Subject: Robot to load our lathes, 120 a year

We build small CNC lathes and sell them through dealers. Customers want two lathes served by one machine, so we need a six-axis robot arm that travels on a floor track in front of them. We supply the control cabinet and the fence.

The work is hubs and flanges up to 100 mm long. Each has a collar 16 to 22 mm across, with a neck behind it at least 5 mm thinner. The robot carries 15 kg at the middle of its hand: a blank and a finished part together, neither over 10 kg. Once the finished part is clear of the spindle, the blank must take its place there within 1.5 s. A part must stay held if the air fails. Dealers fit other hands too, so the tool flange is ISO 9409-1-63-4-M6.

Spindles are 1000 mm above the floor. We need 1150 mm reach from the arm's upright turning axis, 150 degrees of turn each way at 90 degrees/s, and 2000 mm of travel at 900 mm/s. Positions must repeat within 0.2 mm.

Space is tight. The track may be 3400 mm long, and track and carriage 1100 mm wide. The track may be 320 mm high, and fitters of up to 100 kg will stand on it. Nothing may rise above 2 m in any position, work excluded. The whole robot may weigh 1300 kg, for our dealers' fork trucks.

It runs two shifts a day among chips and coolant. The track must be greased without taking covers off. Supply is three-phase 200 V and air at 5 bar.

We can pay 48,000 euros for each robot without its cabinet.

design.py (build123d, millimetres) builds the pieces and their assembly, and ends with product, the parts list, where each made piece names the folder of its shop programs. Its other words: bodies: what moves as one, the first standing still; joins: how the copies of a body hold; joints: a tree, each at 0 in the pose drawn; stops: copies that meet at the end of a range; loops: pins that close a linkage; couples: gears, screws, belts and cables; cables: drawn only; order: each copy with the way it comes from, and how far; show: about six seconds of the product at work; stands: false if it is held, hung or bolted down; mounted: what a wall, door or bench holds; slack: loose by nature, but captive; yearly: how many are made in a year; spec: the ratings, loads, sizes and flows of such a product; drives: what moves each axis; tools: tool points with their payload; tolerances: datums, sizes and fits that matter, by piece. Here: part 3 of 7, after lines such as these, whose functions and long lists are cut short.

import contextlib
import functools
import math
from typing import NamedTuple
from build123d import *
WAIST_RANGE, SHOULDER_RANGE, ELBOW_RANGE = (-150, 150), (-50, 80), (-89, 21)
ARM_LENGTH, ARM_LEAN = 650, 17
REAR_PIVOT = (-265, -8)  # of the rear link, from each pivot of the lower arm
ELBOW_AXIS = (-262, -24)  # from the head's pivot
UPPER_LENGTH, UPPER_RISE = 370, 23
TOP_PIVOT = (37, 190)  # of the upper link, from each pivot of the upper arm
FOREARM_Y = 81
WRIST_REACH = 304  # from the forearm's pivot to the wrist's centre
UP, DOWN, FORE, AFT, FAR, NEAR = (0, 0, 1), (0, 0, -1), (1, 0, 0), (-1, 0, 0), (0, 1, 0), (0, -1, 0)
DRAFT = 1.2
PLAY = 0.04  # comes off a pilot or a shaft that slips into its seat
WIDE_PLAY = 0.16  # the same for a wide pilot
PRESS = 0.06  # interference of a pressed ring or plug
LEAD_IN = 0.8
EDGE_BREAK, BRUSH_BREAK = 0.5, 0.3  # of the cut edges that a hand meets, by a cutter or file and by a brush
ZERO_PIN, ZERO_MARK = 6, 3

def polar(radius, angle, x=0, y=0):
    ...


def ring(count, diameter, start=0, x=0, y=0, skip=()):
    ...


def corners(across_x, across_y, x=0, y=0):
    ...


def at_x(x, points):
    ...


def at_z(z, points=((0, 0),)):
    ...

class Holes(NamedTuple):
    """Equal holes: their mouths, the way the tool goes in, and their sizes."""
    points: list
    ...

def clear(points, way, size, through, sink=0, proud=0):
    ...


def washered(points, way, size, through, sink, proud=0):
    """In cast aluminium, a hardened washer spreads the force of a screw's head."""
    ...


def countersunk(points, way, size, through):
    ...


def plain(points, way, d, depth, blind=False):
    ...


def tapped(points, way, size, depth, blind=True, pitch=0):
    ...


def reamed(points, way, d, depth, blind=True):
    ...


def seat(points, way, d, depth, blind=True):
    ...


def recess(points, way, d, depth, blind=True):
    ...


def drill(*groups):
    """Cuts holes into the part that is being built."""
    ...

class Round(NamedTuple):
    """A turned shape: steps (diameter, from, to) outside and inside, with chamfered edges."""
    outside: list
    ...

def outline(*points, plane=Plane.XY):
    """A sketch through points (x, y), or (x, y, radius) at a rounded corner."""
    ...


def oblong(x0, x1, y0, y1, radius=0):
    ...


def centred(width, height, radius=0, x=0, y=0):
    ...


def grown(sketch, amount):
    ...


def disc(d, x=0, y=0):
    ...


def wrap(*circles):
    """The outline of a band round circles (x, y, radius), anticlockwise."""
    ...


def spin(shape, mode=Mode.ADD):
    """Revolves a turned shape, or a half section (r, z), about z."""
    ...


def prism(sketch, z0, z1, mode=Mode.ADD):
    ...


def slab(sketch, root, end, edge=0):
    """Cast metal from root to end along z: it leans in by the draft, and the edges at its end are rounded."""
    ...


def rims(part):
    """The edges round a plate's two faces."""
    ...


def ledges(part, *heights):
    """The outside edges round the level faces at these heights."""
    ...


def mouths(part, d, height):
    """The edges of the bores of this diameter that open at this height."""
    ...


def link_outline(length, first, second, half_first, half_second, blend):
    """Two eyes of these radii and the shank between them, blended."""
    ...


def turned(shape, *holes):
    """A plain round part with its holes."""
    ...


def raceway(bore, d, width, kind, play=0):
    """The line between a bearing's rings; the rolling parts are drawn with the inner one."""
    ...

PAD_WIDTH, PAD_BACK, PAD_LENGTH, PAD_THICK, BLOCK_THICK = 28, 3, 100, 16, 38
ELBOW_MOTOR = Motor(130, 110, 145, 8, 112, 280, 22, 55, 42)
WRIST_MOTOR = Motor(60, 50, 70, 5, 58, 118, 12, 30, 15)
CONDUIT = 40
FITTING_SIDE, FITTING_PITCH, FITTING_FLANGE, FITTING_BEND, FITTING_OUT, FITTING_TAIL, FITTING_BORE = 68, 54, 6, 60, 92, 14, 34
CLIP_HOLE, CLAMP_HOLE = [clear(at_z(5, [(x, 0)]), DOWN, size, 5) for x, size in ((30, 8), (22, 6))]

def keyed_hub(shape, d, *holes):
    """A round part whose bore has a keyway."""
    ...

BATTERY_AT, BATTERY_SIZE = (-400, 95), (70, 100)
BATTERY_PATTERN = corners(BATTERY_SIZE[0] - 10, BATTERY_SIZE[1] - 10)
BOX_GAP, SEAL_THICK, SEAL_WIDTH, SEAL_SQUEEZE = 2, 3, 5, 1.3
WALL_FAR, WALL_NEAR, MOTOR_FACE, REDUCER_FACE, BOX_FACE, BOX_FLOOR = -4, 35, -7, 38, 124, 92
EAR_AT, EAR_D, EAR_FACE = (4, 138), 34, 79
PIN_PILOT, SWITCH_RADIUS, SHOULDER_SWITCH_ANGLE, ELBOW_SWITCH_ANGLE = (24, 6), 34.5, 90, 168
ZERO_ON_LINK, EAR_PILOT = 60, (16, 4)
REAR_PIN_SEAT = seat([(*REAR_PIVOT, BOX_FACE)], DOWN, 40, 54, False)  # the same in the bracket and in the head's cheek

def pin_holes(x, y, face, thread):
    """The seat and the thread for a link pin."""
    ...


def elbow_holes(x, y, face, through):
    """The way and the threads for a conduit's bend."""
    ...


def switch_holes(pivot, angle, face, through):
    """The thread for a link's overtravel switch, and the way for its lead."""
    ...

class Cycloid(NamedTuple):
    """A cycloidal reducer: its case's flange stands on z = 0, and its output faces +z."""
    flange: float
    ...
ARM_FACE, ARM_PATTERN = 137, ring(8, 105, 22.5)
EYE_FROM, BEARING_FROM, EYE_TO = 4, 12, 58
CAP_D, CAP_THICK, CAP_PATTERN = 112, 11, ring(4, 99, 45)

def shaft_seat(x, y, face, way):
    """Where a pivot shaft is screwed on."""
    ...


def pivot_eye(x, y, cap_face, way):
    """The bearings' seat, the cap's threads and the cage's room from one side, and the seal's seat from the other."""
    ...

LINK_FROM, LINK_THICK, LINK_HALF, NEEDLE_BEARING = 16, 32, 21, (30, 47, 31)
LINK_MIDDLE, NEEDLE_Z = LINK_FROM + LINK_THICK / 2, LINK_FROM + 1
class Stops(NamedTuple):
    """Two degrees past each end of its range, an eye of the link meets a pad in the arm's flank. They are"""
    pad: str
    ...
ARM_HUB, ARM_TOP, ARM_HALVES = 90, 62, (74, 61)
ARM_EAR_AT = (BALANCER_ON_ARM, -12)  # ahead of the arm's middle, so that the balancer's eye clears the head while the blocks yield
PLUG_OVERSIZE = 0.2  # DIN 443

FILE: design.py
@functools.cache
def make_plug(d, height):
    """A cup of sheet that is pressed into a bore; its closed face is at z = 0."""
    return turned(Round([(d + PLUG_OVERSIZE, -height, 0)], [(d - 3, -height, -1.5), (0, -1.5, 0)]))


# The links' four pins: z runs from the face that carries the pin.
NEEDLE_END, LINK_CAP_TOP, RING_SET_BACK = NEEDLE_Z + NEEDLE_BEARING[2], 55, 0.5
THRUST_WASHER, LINK_FLOAT = (38, 62, 1.5), 0.1
THRUST_Z, THRUST_SEAT = (LINK_FROM - LINK_FLOAT - THRUST_WASHER[2], LINK_FROM + LINK_THICK + LINK_FLOAT), THRUST_WASHER[0] - 0.2
LINK_PIN = Round([(PIN_PILOT[0] - PLAY, -PIN_PILOT[1], 0), (54, 0, THRUST_Z[0]), (THRUST_SEAT, THRUST_Z[0], NEEDLE_Z), (NEEDLE_BEARING[0], NEEDLE_Z, NEEDLE_END - 3.5)],
                 [(13.5, -PIN_PILOT[1], NEEDLE_END - 3.5)])
LINK_CAP = Round([(NEEDLE_BEARING[0] - PLAY, NEEDLE_END - 3, NEEDLE_END), (THRUST_SEAT, NEEDLE_END, THRUST_Z[1] + THRUST_WASHER[2]), (62, THRUST_Z[1] + THRUST_WASHER[2], LINK_CAP_TOP)],
                 [(13.5, NEEDLE_END - 3, LINK_CAP_TOP)])
# The rear link's pins take the shoulder's stops: each is solid, is pressed through the whole wall, and is drawn home from behind.
REAR_PIN = Round([(REAR_PIN_SEAT.d + PRESS, 2 - REAR_PIN_SEAT.depth, 0), *LINK_PIN.outside[1:]])
REAR_PIN_TAPS = [tapped(at_z(REAR_PIN.outside[-1][2]), DOWN, 12, 22), tapped(at_z(REAR_PIN.outside[0][1]), UP, 10, 20)]
CLIP_ON_LINK, NOTCH_D, NOTCH_LEAD, SWITCH_GAP = 395, 16, 13.8, 0.5


def make_needle_outer_ring():
    ends = RING_SET_BACK, NEEDLE_BEARING[2] - RING_SET_BACK
    return turned(Round([(NEEDLE_BEARING[1], *ends)], [(2 * raceway(*NEEDLE_BEARING, "needle", PLAY)[0][0], *ends)], 0.3))


def make_link_pin():
    return turned(LINK_PIN)


def make_rear_pin():
    return turned(REAR_PIN, *REAR_PIN_TAPS)


def make_link_cap():
    return turned(LINK_CAP)


class Link(NamedTuple):
    length: float
    eye: float
    swept: list  # where the overtravel switch stands on the first eye at the ends of the range
    clip: float = 0

    @property
    def bores(self):
        """Each bearing is pressed down to a shoulder."""
        eyes, depth = [(0, 0), (self.length, 0)], NEEDLE_BEARING[2] - RING_SET_BACK
        return [seat(at_z(LINK_THICK / 2, eyes), DOWN, NEEDLE_BEARING[1] - PRESS, depth), recess(at_z(LINK_THICK / 2 - depth, eyes), DOWN, 42, LINK_THICK - depth, False)]

    @property
    def nipples(self):
        """They feed the grooves of the bearings' outer rings. They are"""
        flat = round(self.eye / 5)
        return [tapped([(*polar(self.eye, a, x), 0)], (*polar(-1, a), 0), 6, 8) for a, x in ((60, flat), (120, self.length - flat))]

    @property
    def grease_ways(self):
        return [plain(h.points, h.way, h.core, self.eye - 17) for h in self.nipples]

    @property
    def far_holes(self):
        """The switch drops out at a notch half a degree further on. They are"""
        return [recess(at_z(-LINK_THICK / 2, [polar(SWITCH_RADIUS, a) for a in (min(self.swept) - NOTCH_LEAD, max(self.swept) + NOTCH_LEAD)]), UP, NOTCH_D, 5)]

    @property
    def near_holes(self):
        zero = reamed([(ZERO_ON_LINK, 0, LINK_THICK / 2 - 2)], DOWN, ZERO_PIN, LINK_THICK - 4, False)
        return [*self.bores, zero] + ([tapped([(self.clip + CLIP_HOLE.points[0][0], 0, LINK_THICK / 2)], DOWN, 8, 14)] if self.clip else [])


REAR_LINK = Link(ARM_LENGTH, 40, [SHOULDER_SWITCH_ANGLE - 90 - ARM_LEAN + a for a in SHOULDER_RANGE], CLIP_ON_LINK)
UPPER_LINK = Link(UPPER_LENGTH, 42, [ELBOW_SWITCH_ANGLE - UPPER_RISE - a for a in ELBOW_RANGE])


def link_casting(link, stock=0):
    face = LINK_THICK / 2
    with BuildPart() as part:
        for hand in (1, -1):
            add(slab(link_outline(link.length, link.eye, link.eye, LINK_HALF, LINK_HALF, 30), 0, hand * (face - 2), 2.5))
            for x in (0, link.length):
                add(slab(disc(2 * link.eye - 6, x), hand * (face - 2), hand * (face + stock)))
        if link.clip:
            add(slab(oblong(link.clip - 12, link.clip + 42, -12, 12, 5), face - 2, face + stock))
    return part.part


def bored_link(link):
    with BuildPart() as part:
        add(link_casting(link))
        chamfer(ledges(part, -LINK_THICK / 2, LINK_THICK / 2), EDGE_BREAK)
        drill(*link.near_holes, *link.far_holes, *link.grease_ways, *link.nipples)
    return part.part


def make_rear_link():
    return bored_link(REAR_LINK)


def make_upper_link():
    return bored_link(UPPER_LINK)


# The balancer lies along x from the bracket's ear. It is fitted empty and charged in place, and is vented before it comes off.
BALANCER_W, BALANCER_D, BALANCER_EYE, BALANCER_TUBE = 108, 40, (16, 30, 12), (22, 204)
BALANCER_WAY = Vector(*ARM_EAR_AT).rotate(Axis.Z, 90 + ARM_LEAN) - Vector(*EAR_AT)
BALANCER_WASHER = (10.5, 30, 2.5)  # DIN 9021
SLEEVE_COLLAR = BALANCER_W - BALANCER_EYE[2] / 2 - 0.2 - EAR_FACE
SLEEVE_LENGTH = SLEEVE_COLLAR + BALANCER_EYE[2] + 0.4
BALANCER_SLEEVE = Round([(EAR_PILOT[0] - 2 * PLAY, -EAR_PILOT[1], 0), (26, 0, SLEEVE_COLLAR), (BALANCER_EYE[0] - 0.06, SLEEVE_COLLAR, SLEEVE_LENGTH)], [(10.5, -EAR_PILOT[1], SLEEVE_LENGTH)])


def make_balancer_sleeve():
    return turned(BALANCER_SLEEVE)


def balancer_part(shape, eye_x, *rooms):
    with BuildPart() as part:
        revolve(outline(*[(z, r) for r, z in shape.points]), Axis.X)
        for room in rooms:
            revolve(outline(*[(z, r) for r, z in room.points]), Axis.X, mode=Mode.SUBTRACT)
        extrude(disc(BALANCER_EYE[1], eye_x) - disc(BALANCER_EYE[0], eye_x), BALANCER_EYE[2] / 2, both=True)
    return part.part


def make_balancer_tube():
    start, end = BALANCER_TUBE
    with BuildPart() as part:
        add(balancer_part(Round([(11, 12, start), (BALANCER_D, start, end)], edge=2), 0, Round([(34, 32, 178), (14.1, 178, end)], edge=0)))
        extrude(Plane.XZ.offset(2 - BALANCER_D / 2) * disc(9, end - 20), -8)  # the charging valve
    return part.part


def make_balancer_rod():
    return balancer_part(Round([(33.9, 45, 60), (14, 60, BALANCER_WAY.length - 24), (11, BALANCER_WAY.length - 24, BALANCER_WAY.length - 12)]), BALANCER_WAY.length)


# The head. The cheek lies about the lower arm's upper pivot, the housing about the elbow's axis.

CHEEK_FAR, CHEEK_SPLIT, CHEEK_NEAR, HEAD_FACE = 70, 104, 118, -3
CHEEK_BOSS, CHEEK_REAR, CHEEK_LOW, CHEEK_TOP, CHEEK_BROW = 78, -372, -62, 226, -150
CHEEK_CAP_FACE = ARM_FACE - EYE_TO
HEAD_ELBOW = (-300, 141)
BRIDGE_SCREWS, BRIDGE_DOWELS = [(-336, 100), (-336, 190), (-298, 192), (-296, 98)], [(-346, 145), (-272, 212)]
LID_AT, LID_SIZE, LID_THICK = (-184, 167), (112, 60), 3
LID_PATTERN = [(-48, 0), (48, 0)]
GAUGE_WAY = polar(ZERO_ON_LINK, UPPER_RISE, ELBOW_AXIS[0] + TOP_PIVOT[0], ELBOW_AXIS[1] + TOP_PIVOT[1])
# Under the lid: two holes for the mill's clamping screws, and the way for the elbow's long gauge pin
CHEEK_EYES = plain(at_z(CHEEK_NEAR, [*[(LID_AT[0] + x, LID_AT[1] - 12) for x in (-25, 25)], GAUGE_WAY]), DOWN, 9, CHEEK_NEAR - CHEEK_FAR)
CHEEK_LID_TAPS = tapped(at_z(CHEEK_NEAR, [(LID_AT[0] + x, LID_AT[1] + y) for x, y in LID_PATTERN]), DOWN, 4, 9)
*CHEEK_CAP_SIDE, CHEEK_SEAL_SEAT = pivot_eye(0, 0, CHEEK_CAP_FACE, UP)
CHEEK_NEAR_HOLES = [CHEEK_SEAL_SEAT, REAR_PIN_SEAT, *elbow_holes(*HEAD_ELBOW, BOX_FACE, BOX_FACE - HEAD_FACE), CHEEK_LID_TAPS]
CHEEK_FAR_HOLES = [recess(at_z(CHEEK_FAR), UP, CAP_D + 4, CHEEK_CAP_FACE - CHEEK_FAR), *CHEEK_CAP_SIDE,
                   tapped(at_z(HEAD_FACE, BRIDGE_SCREWS), UP, 12, 30), reamed(at_z(HEAD_FACE, BRIDGE_DOWELS), UP, 10, 14)]
CHEEK_POCKET = outline((-225, -44, 14), (-84, -44, 14), (-84, 80, 14), (-36, 96, 6), (-156, 200, 14), (-225, 200, 14))
CHEEK_OUTLINE = wrap((0, 0, CHEEK_BOSS), (CHEEK_BROW - 10, CHEEK_TOP - 25, 25), (CHEEK_REAR + 45, CHEEK_TOP - 45, 45), (CHEEK_REAR + 30, CHEEK_LOW + 30, 30))


def bridge_core():
    return slab(oblong(CHEEK_REAR + 14, -280, 92, CHEEK_TOP - 16, 28), CHEEK_SPLIT, HEAD_FACE + 40, 8)


def cheek_casting(stock=0):
    """A bridge reaches across the upper arm to the elbow housing; a core hollows it."""
    bridge = outline((CHEEK_REAR, 80, 12), (-274, 80, 12), (-274, 188, 25), (-258, 206, 6), (-258, CHEEK_TOP, 6), (CHEEK_REAR, CHEEK_TOP, 45))
    with BuildPart() as part:
        add(slab(CHEEK_OUTLINE, CHEEK_SPLIT, CHEEK_NEAR, 8))
        add(slab(CHEEK_OUTLINE, CHEEK_SPLIT, CHEEK_FAR, 2 * EDGE_BREAK))
        add(slab(CHEEK_POCKET, CHEEK_FAR, CHEEK_SPLIT - 2, 5), mode=Mode.SUBTRACT)
        add(slab(bridge, CHEEK_SPLIT, HEAD_FACE - stock))
        add(slab(disc(2 * ARM_TOP), CHEEK_NEAR, ARM_FACE - EYE_FROM + stock))
        add(slab(disc(66, *REAR_PIVOT), CHEEK_NEAR, BOX_FACE + stock))
        add(slab(Pos(*HEAD_ELBOW) * oblong(-35, 35, -35, 35, 8), CHEEK_NEAR, BOX_FACE + stock))
    return part.part


def make_head_cheek():
    with BuildPart() as part:
        add(cheek_casting())
        chamfer(ledges(part, HEAD_FACE, BOX_FACE, ARM_FACE - EYE_FROM), EDGE_BREAK)
        add(bridge_core(), mode=Mode.SUBTRACT)
        drill(*CHEEK_NEAR_HOLES, *CHEEK_FAR_HOLES, CHEEK_EYES)
        chamfer(mouths(part, CHEEK_FAR_HOLES[0].d, CHEEK_FAR), EDGE_BREAK)
    return part.part


CHEEK_LID_OUTLINE = oblong(-LID_SIZE[0] / 2, LID_SIZE[0] / 2, -LID_SIZE[1] / 2, LID_SIZE[1] / 2, 4)
CHEEK_LID_HOLES = countersunk(at_z(LID_THICK, LID_PATTERN), DOWN, 4, LID_THICK)


def make_cheek_lid():
    with BuildPart() as part:
        prism(CHEEK_LID_OUTLINE, 0, LID_THICK)
        drill(CHEEK_LID_HOLES)
    return part.part


def from_elbow(points):
    return [(x - ELBOW_AXIS[0], y - ELBOW_AXIS[1]) for x, y in points]


HOUSING_HALF, HOUSING_TOP, HOUSING_FAR, HOUSING_FLOOR, ROOM_FLOOR, ELBOW_WELL, ELBOW_INPUT_ROOM = 109, CHEEK_TOP - ELBOW_AXIS[1], -100, -68, -33, 190, 100
UPPER_FAR = HEAD_FACE + EYE_FROM
UPPER_NEAR = HEAD_FACE + EYE_TO
ELBOW_REDUCER = Cycloid(183, 24, 183, 140, ring(12, 166), 8, UPPER_FAR - HOUSING_FLOOR, 130, 50, ring(8, 100, 22.5), 10,
                        HOUSING_FAR + ELBOW_MOTOR.reach - ELBOW_MOTOR.keyed - HOUSING_FLOOR, ELBOW_MOTOR.keyed)
HOUSING_ROOM = oblong(-92, 92, 104, HOUSING_TOP - 17, 14)
ELBOW_COVER_SCREWS = [polar(102, a) for a in (210, 330)] + [(hand * 102, y) for hand in (1, -1) for y in (60, 170)] + [(hand * 55, HOUSING_TOP - 7) for hand in (1, -1)]
HOUSING_SWITCH = switch_holes(TOP_PIVOT, ELBOW_SWITCH_ANGLE, HEAD_FACE, HEAD_FACE - ROOM_FLOOR)
GREASE_ROOM, GREASE_FLOOR = 126, -91
HOUSING_NEAR_HOLES = [seat(at_z(HOUSING_FLOOR), DOWN, ELBOW_REDUCER.pilot, 9), recess(at_z(HOUSING_FLOOR - 9), DOWN, GREASE_ROOM, HOUSING_FLOOR - 9 - GREASE_FLOOR),
                      recess(at_z(GREASE_FLOOR), DOWN, ELBOW_INPUT_ROOM, GREASE_FLOOR - HOUSING_FAR, False),
                      *pin_holes(*TOP_PIVOT, HEAD_FACE, HEAD_FACE - ROOM_FLOOR), *HOUSING_SWITCH, reamed(at_z(HEAD_FACE, [polar(ZERO_ON_LINK, UPPER_RISE, *TOP_PIVOT)]), DOWN, ZERO_PIN, 10),
                      recess(at_z(HEAD_FACE, from_elbow([HEAD_ELBOW])), DOWN, FITTING_BORE, HEAD_FACE - ROOM_FLOOR, False), reamed(at_z(HEAD_FACE, from_elbow(BRIDGE_DOWELS)), DOWN, 10, 12)]
# The reducer's grease nipple and its vent, square to the drafted wall
GREASE_WAYS = [tuple(Vector(*polar(-math.cos(math.radians(DRAFT)), a), -math.sin(math.radians(DRAFT)))) for a in (345, 195)]
ELBOW_GREASE = [tapped([(way[0] * -HOUSING_HALF, way[1] * -HOUSING_HALF, HOUSING_FAR + 14)], way, 6, 8) for way in GREASE_WAYS]
ELBOW_GREASE_WAYS = [plain(h.points, h.way, h.core, HOUSING_HALF - GREASE_ROOM / 2 + 1) for h in ELBOW_GREASE]
HOUSING_CASE_HOLES = clear(at_z(HOUSING_FAR, ELBOW_REDUCER.pattern), UP, 8, HOUSING_FLOOR - HOUSING_FAR, 9)
HOUSING_BRIDGE_HOLES = washered(at_z(ROOM_FLOOR, from_elbow(BRIDGE_SCREWS)), UP, 12, HEAD_FACE - ROOM_FLOOR, 1.5)
# The wrist's harness plugs in on the floor of the housing's room, and leaves through a block on the housing, so that the cover comes off by itself
HEAD_PLUG_AT, HEAD_PLUG, HEAD_PLUG_PATTERN = (42, 145), (48, 60, 55), [(-30, 0), (30, 0)]
HEAD_PLUG_HOLES = clear(at_z(5, HEAD_PLUG_PATTERN), DOWN, 4, 5)
GLAND_BLOCK, ELBOW_GLAND_Z, ELBOW_GLAND_FACE = (60, 15, 56), 32, -104
GLAND_BLOCK_Y = ELBOW_GLAND_FACE + GLAND_BLOCK[1] / 2
GLAND_BLOCK_PATTERN = [(-23, GLAND_BLOCK_Y), (23, GLAND_BLOCK_Y)]
HOUSING_FAR_HOLES = [seat(at_z(HOUSING_FAR), UP, ELBOW_MOTOR.pilot, 4), tapped(at_z(HOUSING_FAR, ELBOW_MOTOR.pattern), UP, 8, 16), HOUSING_CASE_HOLES, HOUSING_BRIDGE_HOLES,
                     tapped(at_z(HOUSING_FAR, ELBOW_COVER_SCREWS), UP, 5, 12), tapped(at_z(HOUSING_FAR, GLAND_BLOCK_PATTERN), UP, 6, 12),
                     tapped(at_z(ROOM_FLOOR, [(HEAD_PLUG_AT[0] + x, HEAD_PLUG_AT[1] + y) for x, y in HEAD_PLUG_PATTERN]), UP, 4, 9)]


def housing_outline(inset=0):
    half, top, corner = HOUSING_HALF - inset, HOUSING_TOP - inset, 32 - inset
    return outline((-half, -half, half - 0.5), (half, -half, half - 0.5), (half, top, corner), (-half, top, corner))


def elbow_housing_casting(stock=0):
    """Solid behind: a core leaves the room for the cables."""
    with BuildPart() as part:
        add(slab(housing_outline(), HOUSING_FAR, HEAD_FACE + stock))
        if stock:
            prism(housing_outline(), HOUSING_FAR - stock, HOUSING_FAR)
        add(slab(disc(ELBOW_WELL + 3), HEAD_FACE + 4, HOUSING_FLOOR + stock), mode=Mode.SUBTRACT)
    return part.part


def elbow_housing_core():
    return slab(HOUSING_ROOM, HOUSING_FAR, ROOM_FLOOR, 3)


def make_elbow_housing():
    with BuildPart() as part:
        add(elbow_housing_casting())
        chamfer(rims(part), EDGE_BREAK)
        add(elbow_housing_core(), mode=Mode.SUBTRACT)
        drill(*HOUSING_NEAR_HOLES, *HOUSING_FAR_HOLES, *ELBOW_GREASE_WAYS, *ELBOW_GREASE)
    return part.part


# The elbow motor's cover: z runs from the housing's far face.
COVER_WALL, COVER_FLANGE, TRAY_INSET, TRAY_DEEP, ELBOW_CUP_D, ELBOW_CUP_END = 4, 7, 13, 75, 182, 376
# The covers' screws bear on milled seats. A disc cutter comes in over the flange's edge, since the cup leaves no way for a drill's chuck
COVER_SEAT, COVER_SEAT_D, COVER_SEAT_OFFSET = 5.5, 36, 13
ELBOW_COVER_HOLES = clear(at_z(COVER_SEAT, ELBOW_COVER_SCREWS), DOWN, 5, COVER_SEAT)
ELBOW_COVER_OUTWARD = (210, 330, 0, 0, 180, 180, 90, 90)
GLAND_THREAD = (32, 1.5)  # EN 60423
ELBOW_GLAND = tapped([(0, ELBOW_GLAND_FACE, ELBOW_GLAND_Z)], FAR, GLAND_THREAD[0], GLAND_BLOCK[1], False, GLAND_THREAD[1])
GLAND_BLOCK_HOLES = clear(at_z(GLAND_BLOCK[2], GLAND_BLOCK_PATTERN), DOWN, 6, GLAND_BLOCK[2], 6.5)
NOTCH_GAP = 2.2
NOTCH_HALF, NOTCH_TOP = GLAND_BLOCK[0] / 2 + NOTCH_GAP, GLAND_BLOCK[2] + NOTCH_GAP
COVER_NOTCH = oblong(-NOTCH_HALF, NOTCH_HALF, -125, -72, 9.5)


def make_gland_block():
    with BuildPart() as part:
        prism(centred(*GLAND_BLOCK[:2], 0, 0, GLAND_BLOCK_Y), 0, GLAND_BLOCK[2])
        drill(ELBOW_GLAND, GLAND_BLOCK_HOLES)
    return part.part

def make_notch_seal():
    """Foam in the cover's notch, drawn as thick as it is when free."""
    with BuildPart() as part:
        prism(centred(2 * NOTCH_HALF, SEAL_WIDTH, 0, 0, GLAND_BLOCK_Y), 0, NOTCH_TOP)
        prism(centred(2 * (NOTCH_HALF - SEAL_THICK), SEAL_WIDTH, 0, 0, GLAND_BLOCK_Y), 0, NOTCH_TOP - SEAL_THICK, Mode.SUBTRACT)
    return part.part


def make_head_connector():
    """A keyed plug and socket on a foot."""
    with BuildPart() as part:
        prism(centred(72, 20, 4), 0, HEAD_PLUG_HOLES.depth)
        prism(centred(*HEAD_PLUG[:2], 3), 0, HEAD_PLUG[2])
        drill(HEAD_PLUG_HOLES)
    return part.part


def cover_seats(screws, outward):
    prism(Sketch([disc(COVER_SEAT_D, *polar(COVER_SEAT_OFFSET, a, *at)) for at, a in zip(screws, outward)]), COVER_SEAT, COVER_FLANGE, Mode.SUBTRACT)


def elbow_cover_casting(stock=0):
    with BuildPart() as part:
        add(slab(housing_outline(), 0, COVER_FLANGE))
        if stock:
            prism(housing_outline(), -stock, 0)
        add(slab(housing_outline(TRAY_INSET), 0, TRAY_DEEP, 8))
        add(slab(disc(ELBOW_CUP_D), 0, ELBOW_CUP_END, 26))
        add(slab(oblong(-NOTCH_HALF - 7, NOTCH_HALF + 7, ELBOW_GLAND_FACE + 2.5, -80, 4), 0, NOTCH_TOP + 8))
    return part.part


def elbow_cover_core():
    with BuildPart() as part:
        add(slab(housing_outline(TRAY_INSET + COVER_WALL), 0, TRAY_DEEP - COVER_WALL, 5))
        add(slab(disc(ELBOW_CUP_D - 2 * COVER_WALL), 0, ELBOW_CUP_END - COVER_WALL, 26 - COVER_WALL))
    return part.part


def make_elbow_cover():
    with BuildPart() as part:
        add(elbow_cover_casting())
        chamfer(ledges(part, 0, COVER_FLANGE), EDGE_BREAK)
        add(elbow_cover_core(), mode=Mode.SUBTRACT)
        prism(COVER_NOTCH, 0, NOTCH_TOP, Mode.SUBTRACT)
        cover_seats(ELBOW_COVER_SCREWS, ELBOW_COVER_OUTWARD)
        chamfer(ledges(part, COVER_SEAT), EDGE_BREAK)
        drill(ELBOW_COVER_HOLES)
    return part.part


UPPER_HUB, UPPER_EYE, UPPER_HALVES = 80, 59, (64, 58)
UPPER_SPLIT = (UPPER_FAR + UPPER_NEAR) / 2
UPPER_DISH, PAD_BACKING = (126, UPPER_NEAR - 9.5), 9.5
UPPER_HOLES = washered(at_z(UPPER_DISH[1], ELBOW_REDUCER.output_pattern), DOWN, 10, UPPER_DISH[1] - UPPER_FAR, 3.5)
*UPPER_CAP_SIDE, UPPER_SEAL_SEAT = pivot_eye(UPPER_LENGTH, 0, UPPER_NEAR, DOWN)
UPPER_STOPS = Stops("Stop pad 100", (UPPER_LENGTH / 2,), PAD_THICK, UPPER_FAR, HEAD_FACE + LINK_MIDDLE, HEAD_FACE + LINK_MIDDLE + LINK_THICK / 2 + 3)
UPPER_NEAR_HOLES = [UPPER_HOLES, *UPPER_CAP_SIDE]
UPPER_FAR_HOLES = [seat(at_z(UPPER_FAR), UP, ELBOW_REDUCER.spigot, 6), UPPER_SEAL_SEAT, ELBOW_REDUCER.pin_hole(UPPER_FAR)]


def upper_arm_casting(stock=0):
    with BuildPart() as part:
        for hand, face in ((1, UPPER_NEAR), (-1, UPPER_FAR)):
            add(slab(link_outline(UPPER_LENGTH, UPPER_HUB, UPPER_EYE, *UPPER_HALVES, 80), UPPER_SPLIT, face - 2 * hand, 2))
            for d, x in ((2 * UPPER_HUB - 14, 0), (CAP_D, UPPER_LENGTH)):
                add(slab(disc(d, x), face - 2 * hand, face + hand * stock))
        add(slab(oblong(UPPER_HUB + 6, UPPER_LENGTH - UPPER_EYE - 6, -46, UPPER_STOPS.floor - PAD_BACKING, 16), UPPER_FAR + 2, UPPER_SPLIT - 2, 6), mode=Mode.SUBTRACT)
        add(slab(disc(UPPER_DISH[0]), UPPER_NEAR + 4, UPPER_DISH[1], 2), mode=Mode.SUBTRACT)
    return part.part


def make_upper_arm():
    with BuildPart() as part:
        add(upper_arm_casting())
        chamfer(ledges(part, UPPER_NEAR, UPPER_FAR), EDGE_BREAK)
        drill(*UPPER_NEAR_HOLES, *UPPER_FAR_HOLES)
        UPPER_STOPS.cut()
    return part.part


# The forearm. Its housing lies about the upper arm's pivot; the other pieces have z along the roll axis and y up.

FORE_REAR, FORE_FRONT, FORE_LOW, FORE_TOP, FORE_NOSE, FORE_BROW, FORE_HALF, FORE_EDGE, FORE_WALL = -58, 126, -70, 232, 68, 90, 76, 14, 9
ROLL_BEARING, ROLL_BEARING_Z, ROLL_FLOAT, ROLL_ROOM = (100, 125, 13), 92, 2, 114
BELT_PITCH, BELT_WIDTH = 5, 9  # HTD 5M
ROLL_TEETH, ROLL_BELT, ROLL_TAKE_UP, ROLL_PULLEY_WIDTH = 40, 385, 1, WRIST_MOTOR.keyed + 1
ROLL_MOTOR_Y = (ROLL_BELT - ROLL_TEETH * BELT_PITCH) / 2
GEAR_PLATE_SCREWS = [(hand * x, y) for hand in (1, -1) for x, y in ((60, -54), (66, 46), (66, 130), (61, 217))]
GEAR_PLATE_DOWELS = [(-66, -30), (66, 175)]


def on_housing(z, points):
    return [(z, y, -FOREARM_Y - x) for x, y in points]


FORE_SHAFT_SEAT, FORE_SHAFT_TAPS = shaft_seat(0, 0, HEAD_FACE, DOWN)
OVER_THE_BORE = [p for p in FORE_SHAFT_TAPS.points if abs(p[1]) < ROLL_ROOM / 4]  # these four are tapped through into the bore
FORE_NEAR_HOLES = [FORE_SHAFT_SEAT, tapped(OVER_THE_BORE, DOWN, FORE_SHAFT_TAPS.d, 18, False),
                   FORE_SHAFT_TAPS._replace(points=[p for p in FORE_SHAFT_TAPS.points if p not in OVER_THE_BORE]), *pin_holes(*TOP_PIVOT, HEAD_FACE, 30)]
FORE_REAR_HOLES = [tapped(on_housing(FORE_REAR, GEAR_PLATE_SCREWS), FORE, 6, 15), reamed(on_housing(FORE_REAR, GEAR_PLATE_DOWELS), FORE, 6, 10)]
# The reducer's own bearing alone locates the tube along its axis. The ball bearing is pressed on the tube, and its outer ring floats in this seat.
FORE_SEAT = seat(on_housing(FORE_FRONT, [(0, 0)]), AFT, ROLL_BEARING[1] + PLAY / 2, FORE_FRONT - ROLL_BEARING_Z + ROLL_FLOAT)
FORE_SLOT, FORE_SLOT_FLOOR = wrap((104, 21, 4), (104, -21, 4)), FORE_HALF - FOREARM_Y - 4
FORE_MARK = recess(on_housing(FORE_FRONT, [(68, 0)]), AFT, ZERO_MARK, 1)

# The roll motor, the valves and their board come out through a hatch in the far side
HATCH = outline((-34, 62, 10), (92, 62, 10), (92, 115, 10), (68, 199, 10), (-34, 199, 10))
HATCH_FACE, HATCH_SCREWS = -FOREARM_Y - FORE_HALF, [(-26, 56), (86, 56), (54, 205), (-26, 205)]
HATCH_LID_OUTLINE = grown(HATCH, 12)
HATCH_TAPS = tapped(at_z(HATCH_FACE, HATCH_SCREWS), UP, 4, 9)
HATCH_LID_HOLES = countersunk(at_z(HATCH_FACE - LID_THICK, HATCH_SCREWS), UP, 4, LID_THICK)


def make_hatch_lid():
    with BuildPart() as part:
        prism(HATCH_LID_OUTLINE, HATCH_FACE - LID_THICK, HATCH_FACE)
        drill(HATCH_LID_HOLES)
    return part.part


def forearm_casting(stock=0):
    """Solid: one core leaves the bore, the room for the roll motor and the valves, and its hatch."""
    shape = outline((FORE_REAR - 40, FORE_LOW, 25), (FORE_FRONT + 7, FORE_LOW, 16), (FORE_FRONT + 7, FORE_NOSE, 25), (FORE_BROW, FORE_TOP, 25), (FORE_REAR - 40, FORE_TOP, 25))
    with BuildPart() as part:
        for hand in (1, -1):
            add(slab(shape, -FOREARM_Y, hand * FORE_HALF - FOREARM_Y, FORE_EDGE))
        add(slab(disc(CAP_D), FORE_HALF - FOREARM_Y, HEAD_FACE + stock))
        add(slab(disc(60, *TOP_PIVOT), FORE_HALF - FOREARM_Y, HEAD_FACE + stock))
        for lean in (DRAFT, -DRAFT) if stock else (0,):
            for x, way in ((FORE_REAR - 1.5 * stock, FORE), (FORE_FRONT + 1.5 * stock, AFT)):
                split(bisect_by=Plane((x, 0, -FOREARM_Y), z_dir=Vector(way).rotate(Axis.Y, lean)))
    return part.part


def forearm_core(prints=0):
    across = Plane((FORE_REAR - prints, 0, -FOREARM_Y), x_dir=DOWN, z_dir=FORE)
    room = outline((-30, 30), (30, 30), (30, 58), (58, 58, 8), (58, FORE_TOP - FORE_WALL - 12, 10), (-48, FORE_TOP - FORE_WALL - 12, 10), (-48, 150), (-58, 140, 8), (-58, 58, 8), (-30, 58))
    with BuildPart() as part:
        extrude(across * room, FORE_BROW - FORE_WALL - FORE_REAR + prints)
        extrude(across * disc(ROLL_ROOM), FORE_FRONT + 10 - FORE_REAR + 2 * prints)
        add([slab(HATCH, -FOREARM_Y, end) for end in (HATCH_FACE - 1 - prints, WRIST_MOTOR.flange / 2 - FOREARM_Y)])
    return part.part


def make_forearm_housing():
    with BuildPart() as part:
        add(forearm_casting())
        chamfer([*ledges(part, HEAD_FACE), *[e for k in (0, -1) for e in part.faces().sort_by(Axis.X)[k].edges()]], EDGE_BREAK)
        add(forearm_core(), mode=Mode.SUBTRACT)
        prism(FORE_SLOT, FORE_SLOT_FLOOR, HEAD_FACE, Mode.SUBTRACT)
        drill(*FORE_NEAR_HOLES, *FORE_REAR_HOLES, FORE_SEAT, FORE_MARK, HATCH_TAPS)
    return part.part


class Wave(NamedTuple):
    """A strain wave unit with its crossed roller bearing: the back of its case is at z = 0, and its output faces +z."""
    d: float
    case: float
    length: float
    pattern: list
    output: float
    output_pattern: list
    spigot: float
    mouth: float  # of the case's back
    hollow: float
    through: bool = False  # its screws pass through the case

    @property
    def floor(self):
        return self.length - 12

    @property
    def case_holes(self):
        return clear(at_z(self.case, self.pattern), DOWN, 4, self.case, 4.5) if self.through else tapped(at_z(0, self.pattern), UP, 4, 10)

    @property
    def output_taps(self):
        return tapped(at_z(self.length, self.output_pattern), DOWN, 5, 9)


def make_wave_case(r, pilot=0):
    back = -4 if pilot else 0
    steps = [(pilot - PLAY, back, 0)] if pilot else []
    return turned(Round([*steps, (r.d - PLAY, 0, r.case)], [(r.mouth, back, 4), (62, 4, 14), (r.output + 0.1, 14, r.case)]), r.case_holes)


def make_wave_output(r, seal=None):
    """The flexspline's cup and the bearing's inner ring."""
    end = r.length + 3
    bore = [(seal[1], r.floor, r.floor + seal[2]), (r.hollow, r.floor + seal[2], end)] if seal else [(r.hollow, r.floor, end)]
    return turned(Round([(61.9, 4.1, 14.1), (r.output, 14.1, r.length), (r.spigot - PLAY, r.length, end)], [(58, 4.1, r.floor), *bore], 0.3), r.output_taps)


ROLL_WAVE = Wave(110, 43, 50, ring(8, 102, 22.5), 90, ring(8, 70, 22.5), 50, 57, 30)
ROLL_PILOT, GEAR_PLATE_THICK, ROLL_HUB, ROLL_HUB_PATTERN = 90, 12, 36, ring(6, 46)
ROLL_PULLEY_FACE = WRIST_MOTOR.keyed - WRIST_MOTOR.reach  # from the gear plate's inner face
ROLL_INPUT_TAPS = tapped(at_z(ROLL_PULLEY_FACE, ROLL_HUB_PATTERN), UP, 4, 10)
ROLL_PULLEY_HOLES = clear(at_z(0, ROLL_HUB_PATTERN), UP, 4, ROLL_PULLEY_WIDTH, 4.5)


def make_roll_input():
    return turned(Round([(ROLL_HUB - PLAY, ROLL_PULLEY_FACE - 6, ROLL_PULLEY_FACE), (56.9, ROLL_PULLEY_FACE, 4.2), (57.9, 4.2, 30)], [(29, ROLL_PULLEY_FACE - 6, 30)]), ROLL_INPUT_TAPS)


def pulley_radius(teeth):
    return teeth * BELT_PITCH / math.pi / 2 - 0.57


def pulley_grooves(teeth, z0, z1):
    prism(Sketch([disc(3.2, *p) for p in ring(teeth, 2 * pulley_radius(teeth) - 1.1)]), z0, z1, Mode.SUBTRACT)


def make_belt(teeth, span):
    """Its teeth are left out"""
    band = lambda r: wrap((0, 0, r), (0, span, r))
    with BuildPart() as part:
        prism(band(pulley_radius(teeth) + 1.7) - band(pulley_radius(teeth)), 0, BELT_WIDTH)
    return part.part


def make_roll_pulley():
    """Its flange is on the reducer's side of the belt."""
    d, width = 2 * pulley_radius(ROLL_TEETH), ROLL_PULLEY_WIDTH
    with BuildPart() as part:
        spin(Round([(d, 0, width - 2), (68, width - 2, width)], [(ROLL_HUB, 0, width)], 0))
        pulley_grooves(ROLL_TEETH, 0, width - 2)
        drill(ROLL_PULLEY_HOLES)
    return part.part


def make_motor_pulley():
    """Its flange is on the other side."""
    d, width = 2 * pulley_radius(ROLL_TEETH), ROLL_PULLEY_WIDTH
    with BuildPart() as part:
        add(keyed_hub(Round([(68, 0, 2), (d, 2, width)], [(WRIST_MOTOR.shaft, 0, width)], 0), WRIST_MOTOR.shaft))
        pulley_grooves(ROLL_TEETH, 2, width)
    return part.part


# The gear plate and its cover: the plate's z runs from the housing's rear face, the cover's back from the plate.
GEAR_PLATE_OUTLINE = oblong(1 - FORE_HALF, FORE_HALF - 1, FORE_LOW + 1, FORE_TOP - 1, FORE_EDGE)
GEAR_COVER_HALF, GEAR_COVER_LOW, GEAR_COVER_TOP, GEAR_COVER_DEEP = 56, -62, 170, 64
GEAR_COVER_SCREWS = [(hand * 63, y) for hand in (1, -1) for y in (-8, 88, 155)]
CABLE_WINDOW = oblong(-26, 26, 144, 164, 9)
VALVE_AT, VALVE_PATTERN = (6, 200), [(-34, 0), (34, 0)]
VALVE_BOARD_SIZE, VALVE_BOARD_PATTERN = (56, 72), corners(46, 62)
# The motor slides up to tension the belt; its nuts slide with it in pockets that keep them from turning.
MOTOR_NUT, NUT_FLOOR = (5, 8, 4.7), -7


def upright_slot(x, y, width, slide):
    return wrap(*[(x, ROLL_MOTOR_Y + y + hand * slide, width / 2) for hand in (1, -1)])


PILOT_SLOT = upright_slot(0, 0, WRIST_MOTOR.pilot + 0.1, ROLL_TAKE_UP)
MOTOR_SLOTS = [upright_slot(*at, 6, ROLL_TAKE_UP) for at in WRIST_MOTOR.pattern]
NUT_POCKETS = [upright_slot(*at, MOTOR_NUT[1] + 0.2, ROLL_TAKE_UP + 2.5) for at in WRIST_MOTOR.pattern]
GEAR_PLATE_INSIDE = [seat(at_z(0), DOWN, ROLL_PILOT, GEAR_PLATE_THICK, False),
                     tapped(at_z(0, [(x + VALVE_AT[0], y + VALVE_AT[1]) for x, y in VALVE_PATTERN]), DOWN, 4, 8), reamed(at_z(0, GEAR_PLATE_DOWELS), DOWN, 6, GEAR_PLATE_THICK, False)]
GEAR_PLATE_HOLES = clear(at_z(-GEAR_PLATE_THICK, GEAR_PLATE_SCREWS), UP, 6, GEAR_PLATE_THICK, 6.5)
GEAR_PLATE_CASE_HOLES = clear(at_z(-GEAR_PLATE_THICK, ROLL_WAVE.pattern), UP, 4, GEAR_PLATE_THICK, 4.5)
SCREEN_HEIGHT, SCREEN_SHEET, SCREEN_PATTERN = 25, 1.5, [(hand * 42, y) for hand in (1, -1) for y in (46, 134)]
SCREEN_TAPS = tapped(at_z(-GEAR_PLATE_THICK, SCREEN_PATTERN), UP, 4, GEAR_PLATE_THICK, False)
GEAR_PLATE_OUTSIDE = [GEAR_PLATE_HOLES, GEAR_PLATE_CASE_HOLES, tapped(at_z(-GEAR_PLATE_THICK, GEAR_COVER_SCREWS), UP, 5, GEAR_PLATE_THICK, False), SCREEN_TAPS]


def make_gear_plate():
    with BuildPart() as part:
        prism(GEAR_PLATE_OUTLINE - [CABLE_WINDOW, PILOT_SLOT, *MOTOR_SLOTS], -GEAR_PLATE_THICK, 0)
        prism(Sketch(NUT_POCKETS), -GEAR_PLATE_THICK, NUT_FLOOR, Mode.SUBTRACT)
        drill(*GEAR_PLATE_INSIDE, *GEAR_PLATE_OUTSIDE)
    return part.part


# z runs back from the gear plate.
SCREEN_OUTLINE = oblong(-49, 49, -49, 143, 12)
GUARD_D, GUARD_BORE, GUARD_PATTERN = 25, 21, [(-18, 0), (18, 0)]
WRIST_PLUG, WRIST_PLUG_Y, WRIST_PLUG_PATTERN = (32, 24, 13), 62, [(-10, 0), (10, 0)]
WRIST_PLUG_TAPS = tapped(at_z(0, WRIST_PLUG_PATTERN), UP, 3, 6)
SCREEN_GUARD_HOLES = clear(at_z(SCREEN_SHEET, GUARD_PATTERN), DOWN, 4, SCREEN_SHEET)
SCREEN_PLUG_HOLES = clear(at_z(0, [(x, y + WRIST_PLUG_Y) for x, y in WRIST_PLUG_PATTERN]), UP, 3, SCREEN_SHEET)
SCREEN_HOLES = [clear(at_z(SCREEN_SHEET, SCREEN_PATTERN), DOWN, 4, SCREEN_SHEET), plain(at_z(SCREEN_SHEET), DOWN, GUARD_D + 0.5, SCREEN_SHEET),
                plain(at_z(SCREEN_SHEET, [(0, ROLL_MOTOR_Y)]), DOWN, 12, SCREEN_SHEET), SCREEN_GUARD_HOLES, SCREEN_PLUG_HOLES]


def make_wrist_connector():
    with BuildPart() as part:
        prism(centred(*WRIST_PLUG[:2], 2), 0, WRIST_PLUG[2])
        drill(WRIST_PLUG_TAPS)
    return part.part


def make_gear_screen():
    """It keeps the cables off the roll belt, and carries the cable guard and the wrist's connector."""
    with BuildPart() as part:
        prism(SCREEN_OUTLINE, 0, SCREEN_SHEET)
        drill(*SCREEN_HOLES)
    return part.part


GEAR_COVER_HOLES = clear(at_z(COVER_SEAT, GEAR_COVER_SCREWS), DOWN, 5, COVER_SEAT)
GEAR_COVER_OUTWARD = [180 * (x < 0) for x, _ in GEAR_COVER_SCREWS]
GEAR_GLAND_Z, GEAR_GLAND_FACE = 38, GEAR_COVER_LOW - 4
GEAR_GLAND = Holes([(0, GEAR_GLAND_FACE - 3, GEAR_GLAND_Z)], FAR, GLAND_THREAD[0], 15, "tap", False, 3, CONDUIT + 6, GLAND_THREAD[1])


def gear_cover_outline(inset=0):
    return oblong(inset - GEAR_COVER_HALF, GEAR_COVER_HALF - inset, GEAR_COVER_LOW + inset, GEAR_COVER_TOP - inset, 20 - inset)


def gear_cover_casting(stock=0):
    flange = oblong(-70, 70, GEAR_COVER_LOW - 7, GEAR_COVER_TOP + 3, 16)
    with BuildPart() as part:
        add(slab(flange, 0, COVER_FLANGE))
        if stock:
            prism(flange, -stock, 0)
        add(slab(gear_cover_outline(), 0, GEAR_COVER_DEEP, 8))
        add(slab(oblong(-27, 27, GEAR_GLAND_FACE - 2.5, GEAR_COVER_LOW + 12, 3), 0, GEAR_COVER_DEEP))
    return part.part


def gear_cover_core():
    return slab(gear_cover_outline(COVER_WALL), 0, GEAR_COVER_DEEP - COVER_WALL, 5)


def make_gear_cover():
    with BuildPart() as part:
        add(gear_cover_casting())
        add(gear_cover_core(), mode=Mode.SUBTRACT)
        cover_seats(GEAR_COVER_SCREWS, GEAR_COVER_OUTWARD)
        drill(GEAR_COVER_HOLES, GEAR_GLAND)
    return part.part


VALVE_SIZE, VALVE_LENGTH = (56, 16), 86
VALVE_HOLES = clear(at_z(5, VALVE_PATTERN), DOWN, 4, 5)
VALVE_BOARD_Z, BOARD_THICK, BOARD_STANDOFF = 48, 1.6, 10
VALVE_TAPS = tapped([(x, -VALVE_SIZE[1] / 2, VALVE_BOARD_Z + z) for x, z in VALVE_BOARD_PATTERN], FAR, 3, 8)


def make_valve_block():
    with BuildPart() as part:
        prism(oblong(-39, 39, -7, 7, 3), 0, 5)
        prism(oblong(-VALVE_SIZE[0] / 2, VALVE_SIZE[0] / 2, -VALVE_SIZE[1] / 2, VALVE_SIZE[1] / 2, 2), 0, VALVE_LENGTH)
        drill(VALVE_HOLES, VALVE_TAPS)
    return part.part


def make_board(size, pattern, *holes):
    with BuildPart() as part:
        prism(oblong(-size[0] / 2, size[0] / 2, -size[1] / 2, size[1] / 2), 0, BOARD_THICK)
        drill(plain(at_z(BOARD_THICK, pattern), DOWN, 3.2, BOARD_THICK), *holes)
    return part.part


def make_valve_board():
    return make_board(VALVE_BOARD_SIZE, VALVE_BOARD_PATTERN)


CELL_Y = (29, 7)
CELL_PEGS = plain(at_z(BOARD_THICK, [(-23.25 * hand, y + 6 * hand) for y in CELL_Y for hand in (1, -1)]), DOWN, 2.65, BOARD_THICK)  # of the AA holders


def make_battery_board():
    return make_board(BATTERY_SIZE, BATTERY_PATTERN, CELL_PEGS)


FOREARM_D, TUBE_END, TUBE_ROOM, TUBE_WEB, FORK_PILOT = 122, 127, 86, 9, (94, 4)
TUBE_START = FORE_REAR + ROLL_WAVE.length
WEB_FACE, WEB_BORE, SCREEN_Z = TUBE_START + TUBE_WEB, 30, FORE_REAR - GEAR_PLATE_THICK - SCREEN_HEIGHT
GUARD_START, GUARD_END, ROLL_COIL_Z = SCREEN_Z - 4, 31, WEB_FACE + 7
ROLL_SHOULDER = ROLL_BEARING_Z + ROLL_BEARING[2]
FORK_PATTERN = [polar(52, a) for a in (72, 90, 108, 252, 270, 288)]
FOREARM_TUBE = Round([(ROLL_BEARING[0] - 2, TUBE_START, ROLL_BEARING_Z - 2), (ROLL_BEARING[0] + PRESS / 2, ROLL_BEARING_Z - 2, ROLL_SHOULDER), (106, ROLL_SHOULDER, ROLL_SHOULDER + 2),
                      (FOREARM_D, ROLL_SHOULDER + 2, TUBE_END)],
                     [(ROLL_WAVE.spigot, TUBE_START, TUBE_START + 4), (0, TUBE_START + 4, TUBE_START + TUBE_WEB), (TUBE_ROOM, TUBE_START + TUBE_WEB, TUBE_END - FORK_PILOT[1] - 1),
                      (FORK_PILOT[0], TUBE_END - FORK_PILOT[1] - 1, TUBE_END)], LEAD_IN)
TUBE_HOLES = clear(at_z(TUBE_START + TUBE_WEB, ROLL_WAVE.output_pattern), DOWN, 5, TUBE_WEB)
TUBE_TAPS = tapped(at_z(TUBE_END, FORK_PATTERN), DOWN, 6, 14)
# The guard stands still in the roll reducer's bore. Its front end, open on one side, is the hub of the coil in which the wrist's lines take the roll.
CABLE_GUARD = Round([(GUARD_D, GUARD_START, SCREEN_Z), (48, SCREEN_Z, SCREEN_Z + 5), (GUARD_D - 0.1, SCREEN_Z + 5, GUARD_END)], [(GUARD_BORE, GUARD_START, GUARD_END)])
GUARD_TAPS = tapped(at_z(SCREEN_Z, GUARD_PATTERN), UP, 4, 5, False)
GUARD_BUSH = Round([(WEB_BORE + PRESS, TUBE_START + 4, WEB_FACE), (36, WEB_FACE, WEB_FACE + 5), (TUBE_ROOM - 1, WEB_FACE + 5, ROLL_COIL_Z)], [(GUARD_D + 0.2, TUBE_START + 4, ROLL_COIL_Z)])


def make_forearm_tube():
    return turned(FOREARM_TUBE, plain(at_z(TUBE_START), UP, WEB_BORE, TUBE_WEB), TUBE_HOLES, TUBE_TAPS)


def make_cable_guard():
    with BuildPart() as part:
        spin(CABLE_GUARD)
        prism(oblong(-GUARD_D, GUARD_D, 0, GUARD_D), ROLL_COIL_Z + 0.5, GUARD_END, Mode.SUBTRACT)
        drill(GUARD_TAPS)
    return part.part


def make_guard_bush():
    """It steadies the guard, and its flange keeps the coil off the screws' heads."""
    return turned(GUARD_BUSH)


# The wrist: z runs forward from its centre, and x along the bend axis

FORK_REAR, FORK_NOSE, FORK_ROOT, FORK_GAP, FORK_CORNER = TUBE_END - WRIST_REACH, 82, -88, 39, 30
FORK_FLAT, CHANNEL_FLOOR, CHANNEL_HALF = 48, -46, 31.5
CROSS_Z, MITRE_MOUNT, MITRE_SCREW, BEND_ZERO = -110, 28, 23.5, [(-24, 50)]
BELT_TAKE_UP = 0.5  # each way: the cross shaft's sleeve slides in a slot, and the motor's mitre gear is then set to it through a hole under the lead cover
BEND_MOTOR_Z = CROSS_Z - MITRE_MOUNT + WRIST_MOTOR.keyed - WRIST_MOTOR.reach - BELT_TAKE_UP
SLEEVE_D, SLEEVE_PILOT, SLEEVE_FLANGE, SLEEVE_PATTERN = 34, 12, 58, ring(3, 46, 90)
SLEEVE_SLOT = wrap(*[(0, CROSS_Z + hand * BELT_TAKE_UP, SLEEVE_D / 2) for hand in (1, -1)])  # (y, z)
BEND_WAVE = Wave(85, 29, 36, ring(12, 76, skip=(0, 180)), 72, ring(6, 60), 28, SLEEVE_D, 22)
TWIST_SEAL = (22, 32, 4)
TWIST_WAVE = Wave(85, 29, 36, ring(6, 76, 30), 64, ring(4, 54, 22.5), 30, TWIST_SEAL[1], 13, True)
FORK_BLANK = Round([(FORK_PILOT[0] - WIDE_PLAY, FORK_REAR - FORK_PILOT[1], FORK_REAR), (FOREARM_D, FORK_REAR, FORK_NOSE)],
                   [(TUBE_ROOM, FORK_REAR - FORK_PILOT[1], BEND_MOTOR_Z), (WRIST_MOTOR.pilot, BEND_MOTOR_Z, FORK_ROOT - 4), (0, FORK_ROOT - 4, FORK_NOSE)], LEAD_IN)
NOSE_LINE = [(47.5, 0), (47.5, FORK_NOSE, FORK_CORNER), (-47.5, FORK_NOSE, FORK_CORNER), (-47.5, 0)]  # (y, z)
FORK_SLOT = oblong(-FORK_GAP, FORK_GAP, FORK_ROOT, FORK_NOSE + 22, 10)  # (x, z)
FLAT_START = CROSS_Z - 37
CHANNEL = oblong(-CHANNEL_HALF, CHANNEL_HALF, -160, CHANNEL_HALF, CHANNEL_HALF - 0.5)
CHANNEL_WINDOW, WINDOW_FLOOR = oblong(-14, 14, -158, -116, 7), -31
TRUNNION_BEARING, TRUNNION_PATTERN = (35, 47, 7), ring(3, 50, 90)
BELT_COVER_SCREWS, LEAD_COVER_SCREWS = [(-28, CROSS_Z / 2), (28, CROSS_Z / 2)], [(0, -166), (0, 42)]
FORK_HOLES = clear(at_z(FORK_ROOT, FORK_PATTERN), DOWN, 6, FORK_ROOT - FORK_REAR, 36)
FORK_MOTOR_TAPS = tapped(at_z(BEND_MOTOR_Z, WRIST_MOTOR.pattern), UP, 5, 11)
FORK_CASE_HOLES = clear(at_x(FORK_FLAT, BEND_WAVE.pattern), AFT, 4, FORK_FLAT - FORK_GAP, 4.5)
FORK_FAR_HOLES = [seat(at_x(FORK_FLAT, [(0, 0)]), AFT, SLEEVE_D, FORK_FLAT - FORK_GAP, False), seat(at_x(FORK_FLAT, [(0, CROSS_Z)]), AFT, SLEEVE_D, FORK_FLAT - 17, False), FORK_CASE_HOLES,
                  tapped(at_x(FORK_FLAT, SLEEVE_PATTERN + BELT_COVER_SCREWS), AFT, 4, FORK_FLAT - FORK_GAP, False), tapped(at_x(FORK_FLAT, [(y, z + CROSS_Z) for y, z in SLEEVE_PATTERN]), AFT, 4, 10),
                  reamed(at_x(FORK_FLAT, BEND_ZERO), AFT, ZERO_PIN, FORK_FLAT - FORK_GAP, False)]
FORK_NEAR_HOLES = [seat(at_x(CHANNEL_FLOOR, [(0, 0)]), FORE, TRUNNION_BEARING[0] + 5, -CHANNEL_FLOOR - FORK_GAP, False),
                   tapped(at_x(CHANNEL_FLOOR, TRUNNION_PATTERN), FORE, 4, -CHANNEL_FLOOR - FORK_GAP, False), tapped(at_x(-FOREARM_D / 2, LEAD_COVER_SCREWS), FORE, 4, 9)]
MITRE_ACCESS = plain(at_x(WINDOW_FLOOR, [(0, CROSS_Z - MITRE_SCREW)]), FORE, 12, 8)
ACCESS_CAP = (MITRE_ACCESS.d, 4)  # it keeps the mitre gears' grease in their room
FORK_MARK = recess(at_x(FOREARM_D / 2, [(0, FORK_REAR + 5)]), AFT, ZERO_MARK, 1)


def across(sketch, x0, x1, mode=Mode.ADD):
    """A prism along x of a sketch in (y, z)."""
    extrude(Plane.YZ.offset(x0) * sketch, x1 - x0, dir=FORE, mode=mode)


def make_wrist_fork():
    r = FOREARM_D / 2
    with BuildPart() as part:
        spin(FORK_BLANK)
        extrude(Plane.XZ * FORK_SLOT, r, both=True, mode=Mode.SUBTRACT)
        across(oblong(-r, r, 0, FORK_NOSE) - outline(*NOSE_LINE), -r, r, Mode.SUBTRACT)
        across(oblong(-r, r, FLAT_START, FORK_NOSE), FORK_FLAT, r, Mode.SUBTRACT)
        across(CHANNEL, -r, CHANNEL_FLOOR, Mode.SUBTRACT)
        across(CHANNEL_WINDOW, -r, WINDOW_FLOOR, Mode.SUBTRACT)
        across(SLEEVE_SLOT, FORK_FLAT - SLEEVE_PILOT - 1, r, Mode.SUBTRACT)
        drill(FORK_HOLES, FORK_MOTOR_TAPS, *FORK_FAR_HOLES, *FORK_NEAR_HOLES, MITRE_ACCESS, FORK_MARK)
    return part.part


# The two pulley shafts and their sleeves: z runs out from the fork's flat.
PULLEY_BEARING, PULLEY_BEARING_Z, SLEEVE_THICK, CIRCLIP = (12, 28, 12), -10, 5, (29.4, 1.2)
CIRCLIP_Z = PULLEY_BEARING_Z + PULLEY_BEARING[2]
PULLEY_SLEEVE = Round([(SLEEVE_D - PLAY, -SLEEVE_PILOT, 0), (SLEEVE_FLANGE, 0, SLEEVE_THICK)],
                      [(24, -SLEEVE_PILOT, PULLEY_BEARING_Z), (PULLEY_BEARING[1], PULLEY_BEARING_Z, CIRCLIP_Z), (CIRCLIP[0], CIRCLIP_Z, CIRCLIP_Z + 1.3), (PULLEY_BEARING[1], CIRCLIP_Z + 1.3, SLEEVE_THICK)], 0.4)
SLEEVE_HOLES = plain(at_z(SLEEVE_THICK, SLEEVE_PATTERN), DOWN, 4 + 2 * BELT_TAKE_UP, SLEEVE_THICK)
GEAR_SHOULDER, GEAR_SEAT, PULLEY_SHAFT_END, KEY = MITRE_MOUNT - FORK_FLAT, 15, 12.5, (4, 8)
PULLEY_SHAFT = Round([(11.98, GEAR_SHOULDER - GEAR_SEAT, GEAR_SHOULDER), (16, GEAR_SHOULDER, PULLEY_BEARING_Z), (12, PULLEY_BEARING_Z, PULLEY_SHAFT_END)], edge=0.4)
KEY_Z, KEY_FLOOR = (GEAR_SHOULDER - GEAR_SEAT / 2, CIRCLIP_Z + 5.5), 3.5
PULLEY_SHAFT_TAPS = [tapped(at_z(PULLEY_SHAFT_END), DOWN, 4, 9), tapped(at_z(GEAR_SHOULDER - GEAR_SEAT), UP, 4, 9)]
PULLEY_TEETH, PULLEY_FROM, PULLEY_TO = 20, 6, 19
PULLEY_RADIUS = pulley_radius(PULLEY_TEETH)
BELT_FROM = (PULLEY_FROM + PULLEY_TO - BELT_WIDTH) / 2


def make_pulley_sleeve():
    return turned(PULLEY_SLEEVE, SLEEVE_HOLES)


def key_outline(z, width):
    return wrap(*[(0, z + hand * (KEY[1] - KEY[0]) / 2, width / 2) for hand in (1, -1)])


KEY_SEATS = [key_outline(z, KEY[0] - 0.02) for z in KEY_Z]  # P9


def make_pulley_shaft():
    with BuildPart() as part:
        spin(PULLEY_SHAFT)
        for sketch in KEY_SEATS:
            across(sketch, KEY_FLOOR, 6, Mode.SUBTRACT)
        drill(*PULLEY_SHAFT_TAPS)
    return part.part


def make_key():
    with BuildPart() as part:
        across(key_outline(0, KEY[0]), KEY_FLOOR, KEY_FLOOR + KEY[0])
    return part.part


def make_circlip():
    with BuildPart() as part:
        prism(disc(CIRCLIP[0]) - disc(24.6, 0.6) - oblong(0, 20, -2, 2), 0, CIRCLIP[1])
    return part.part
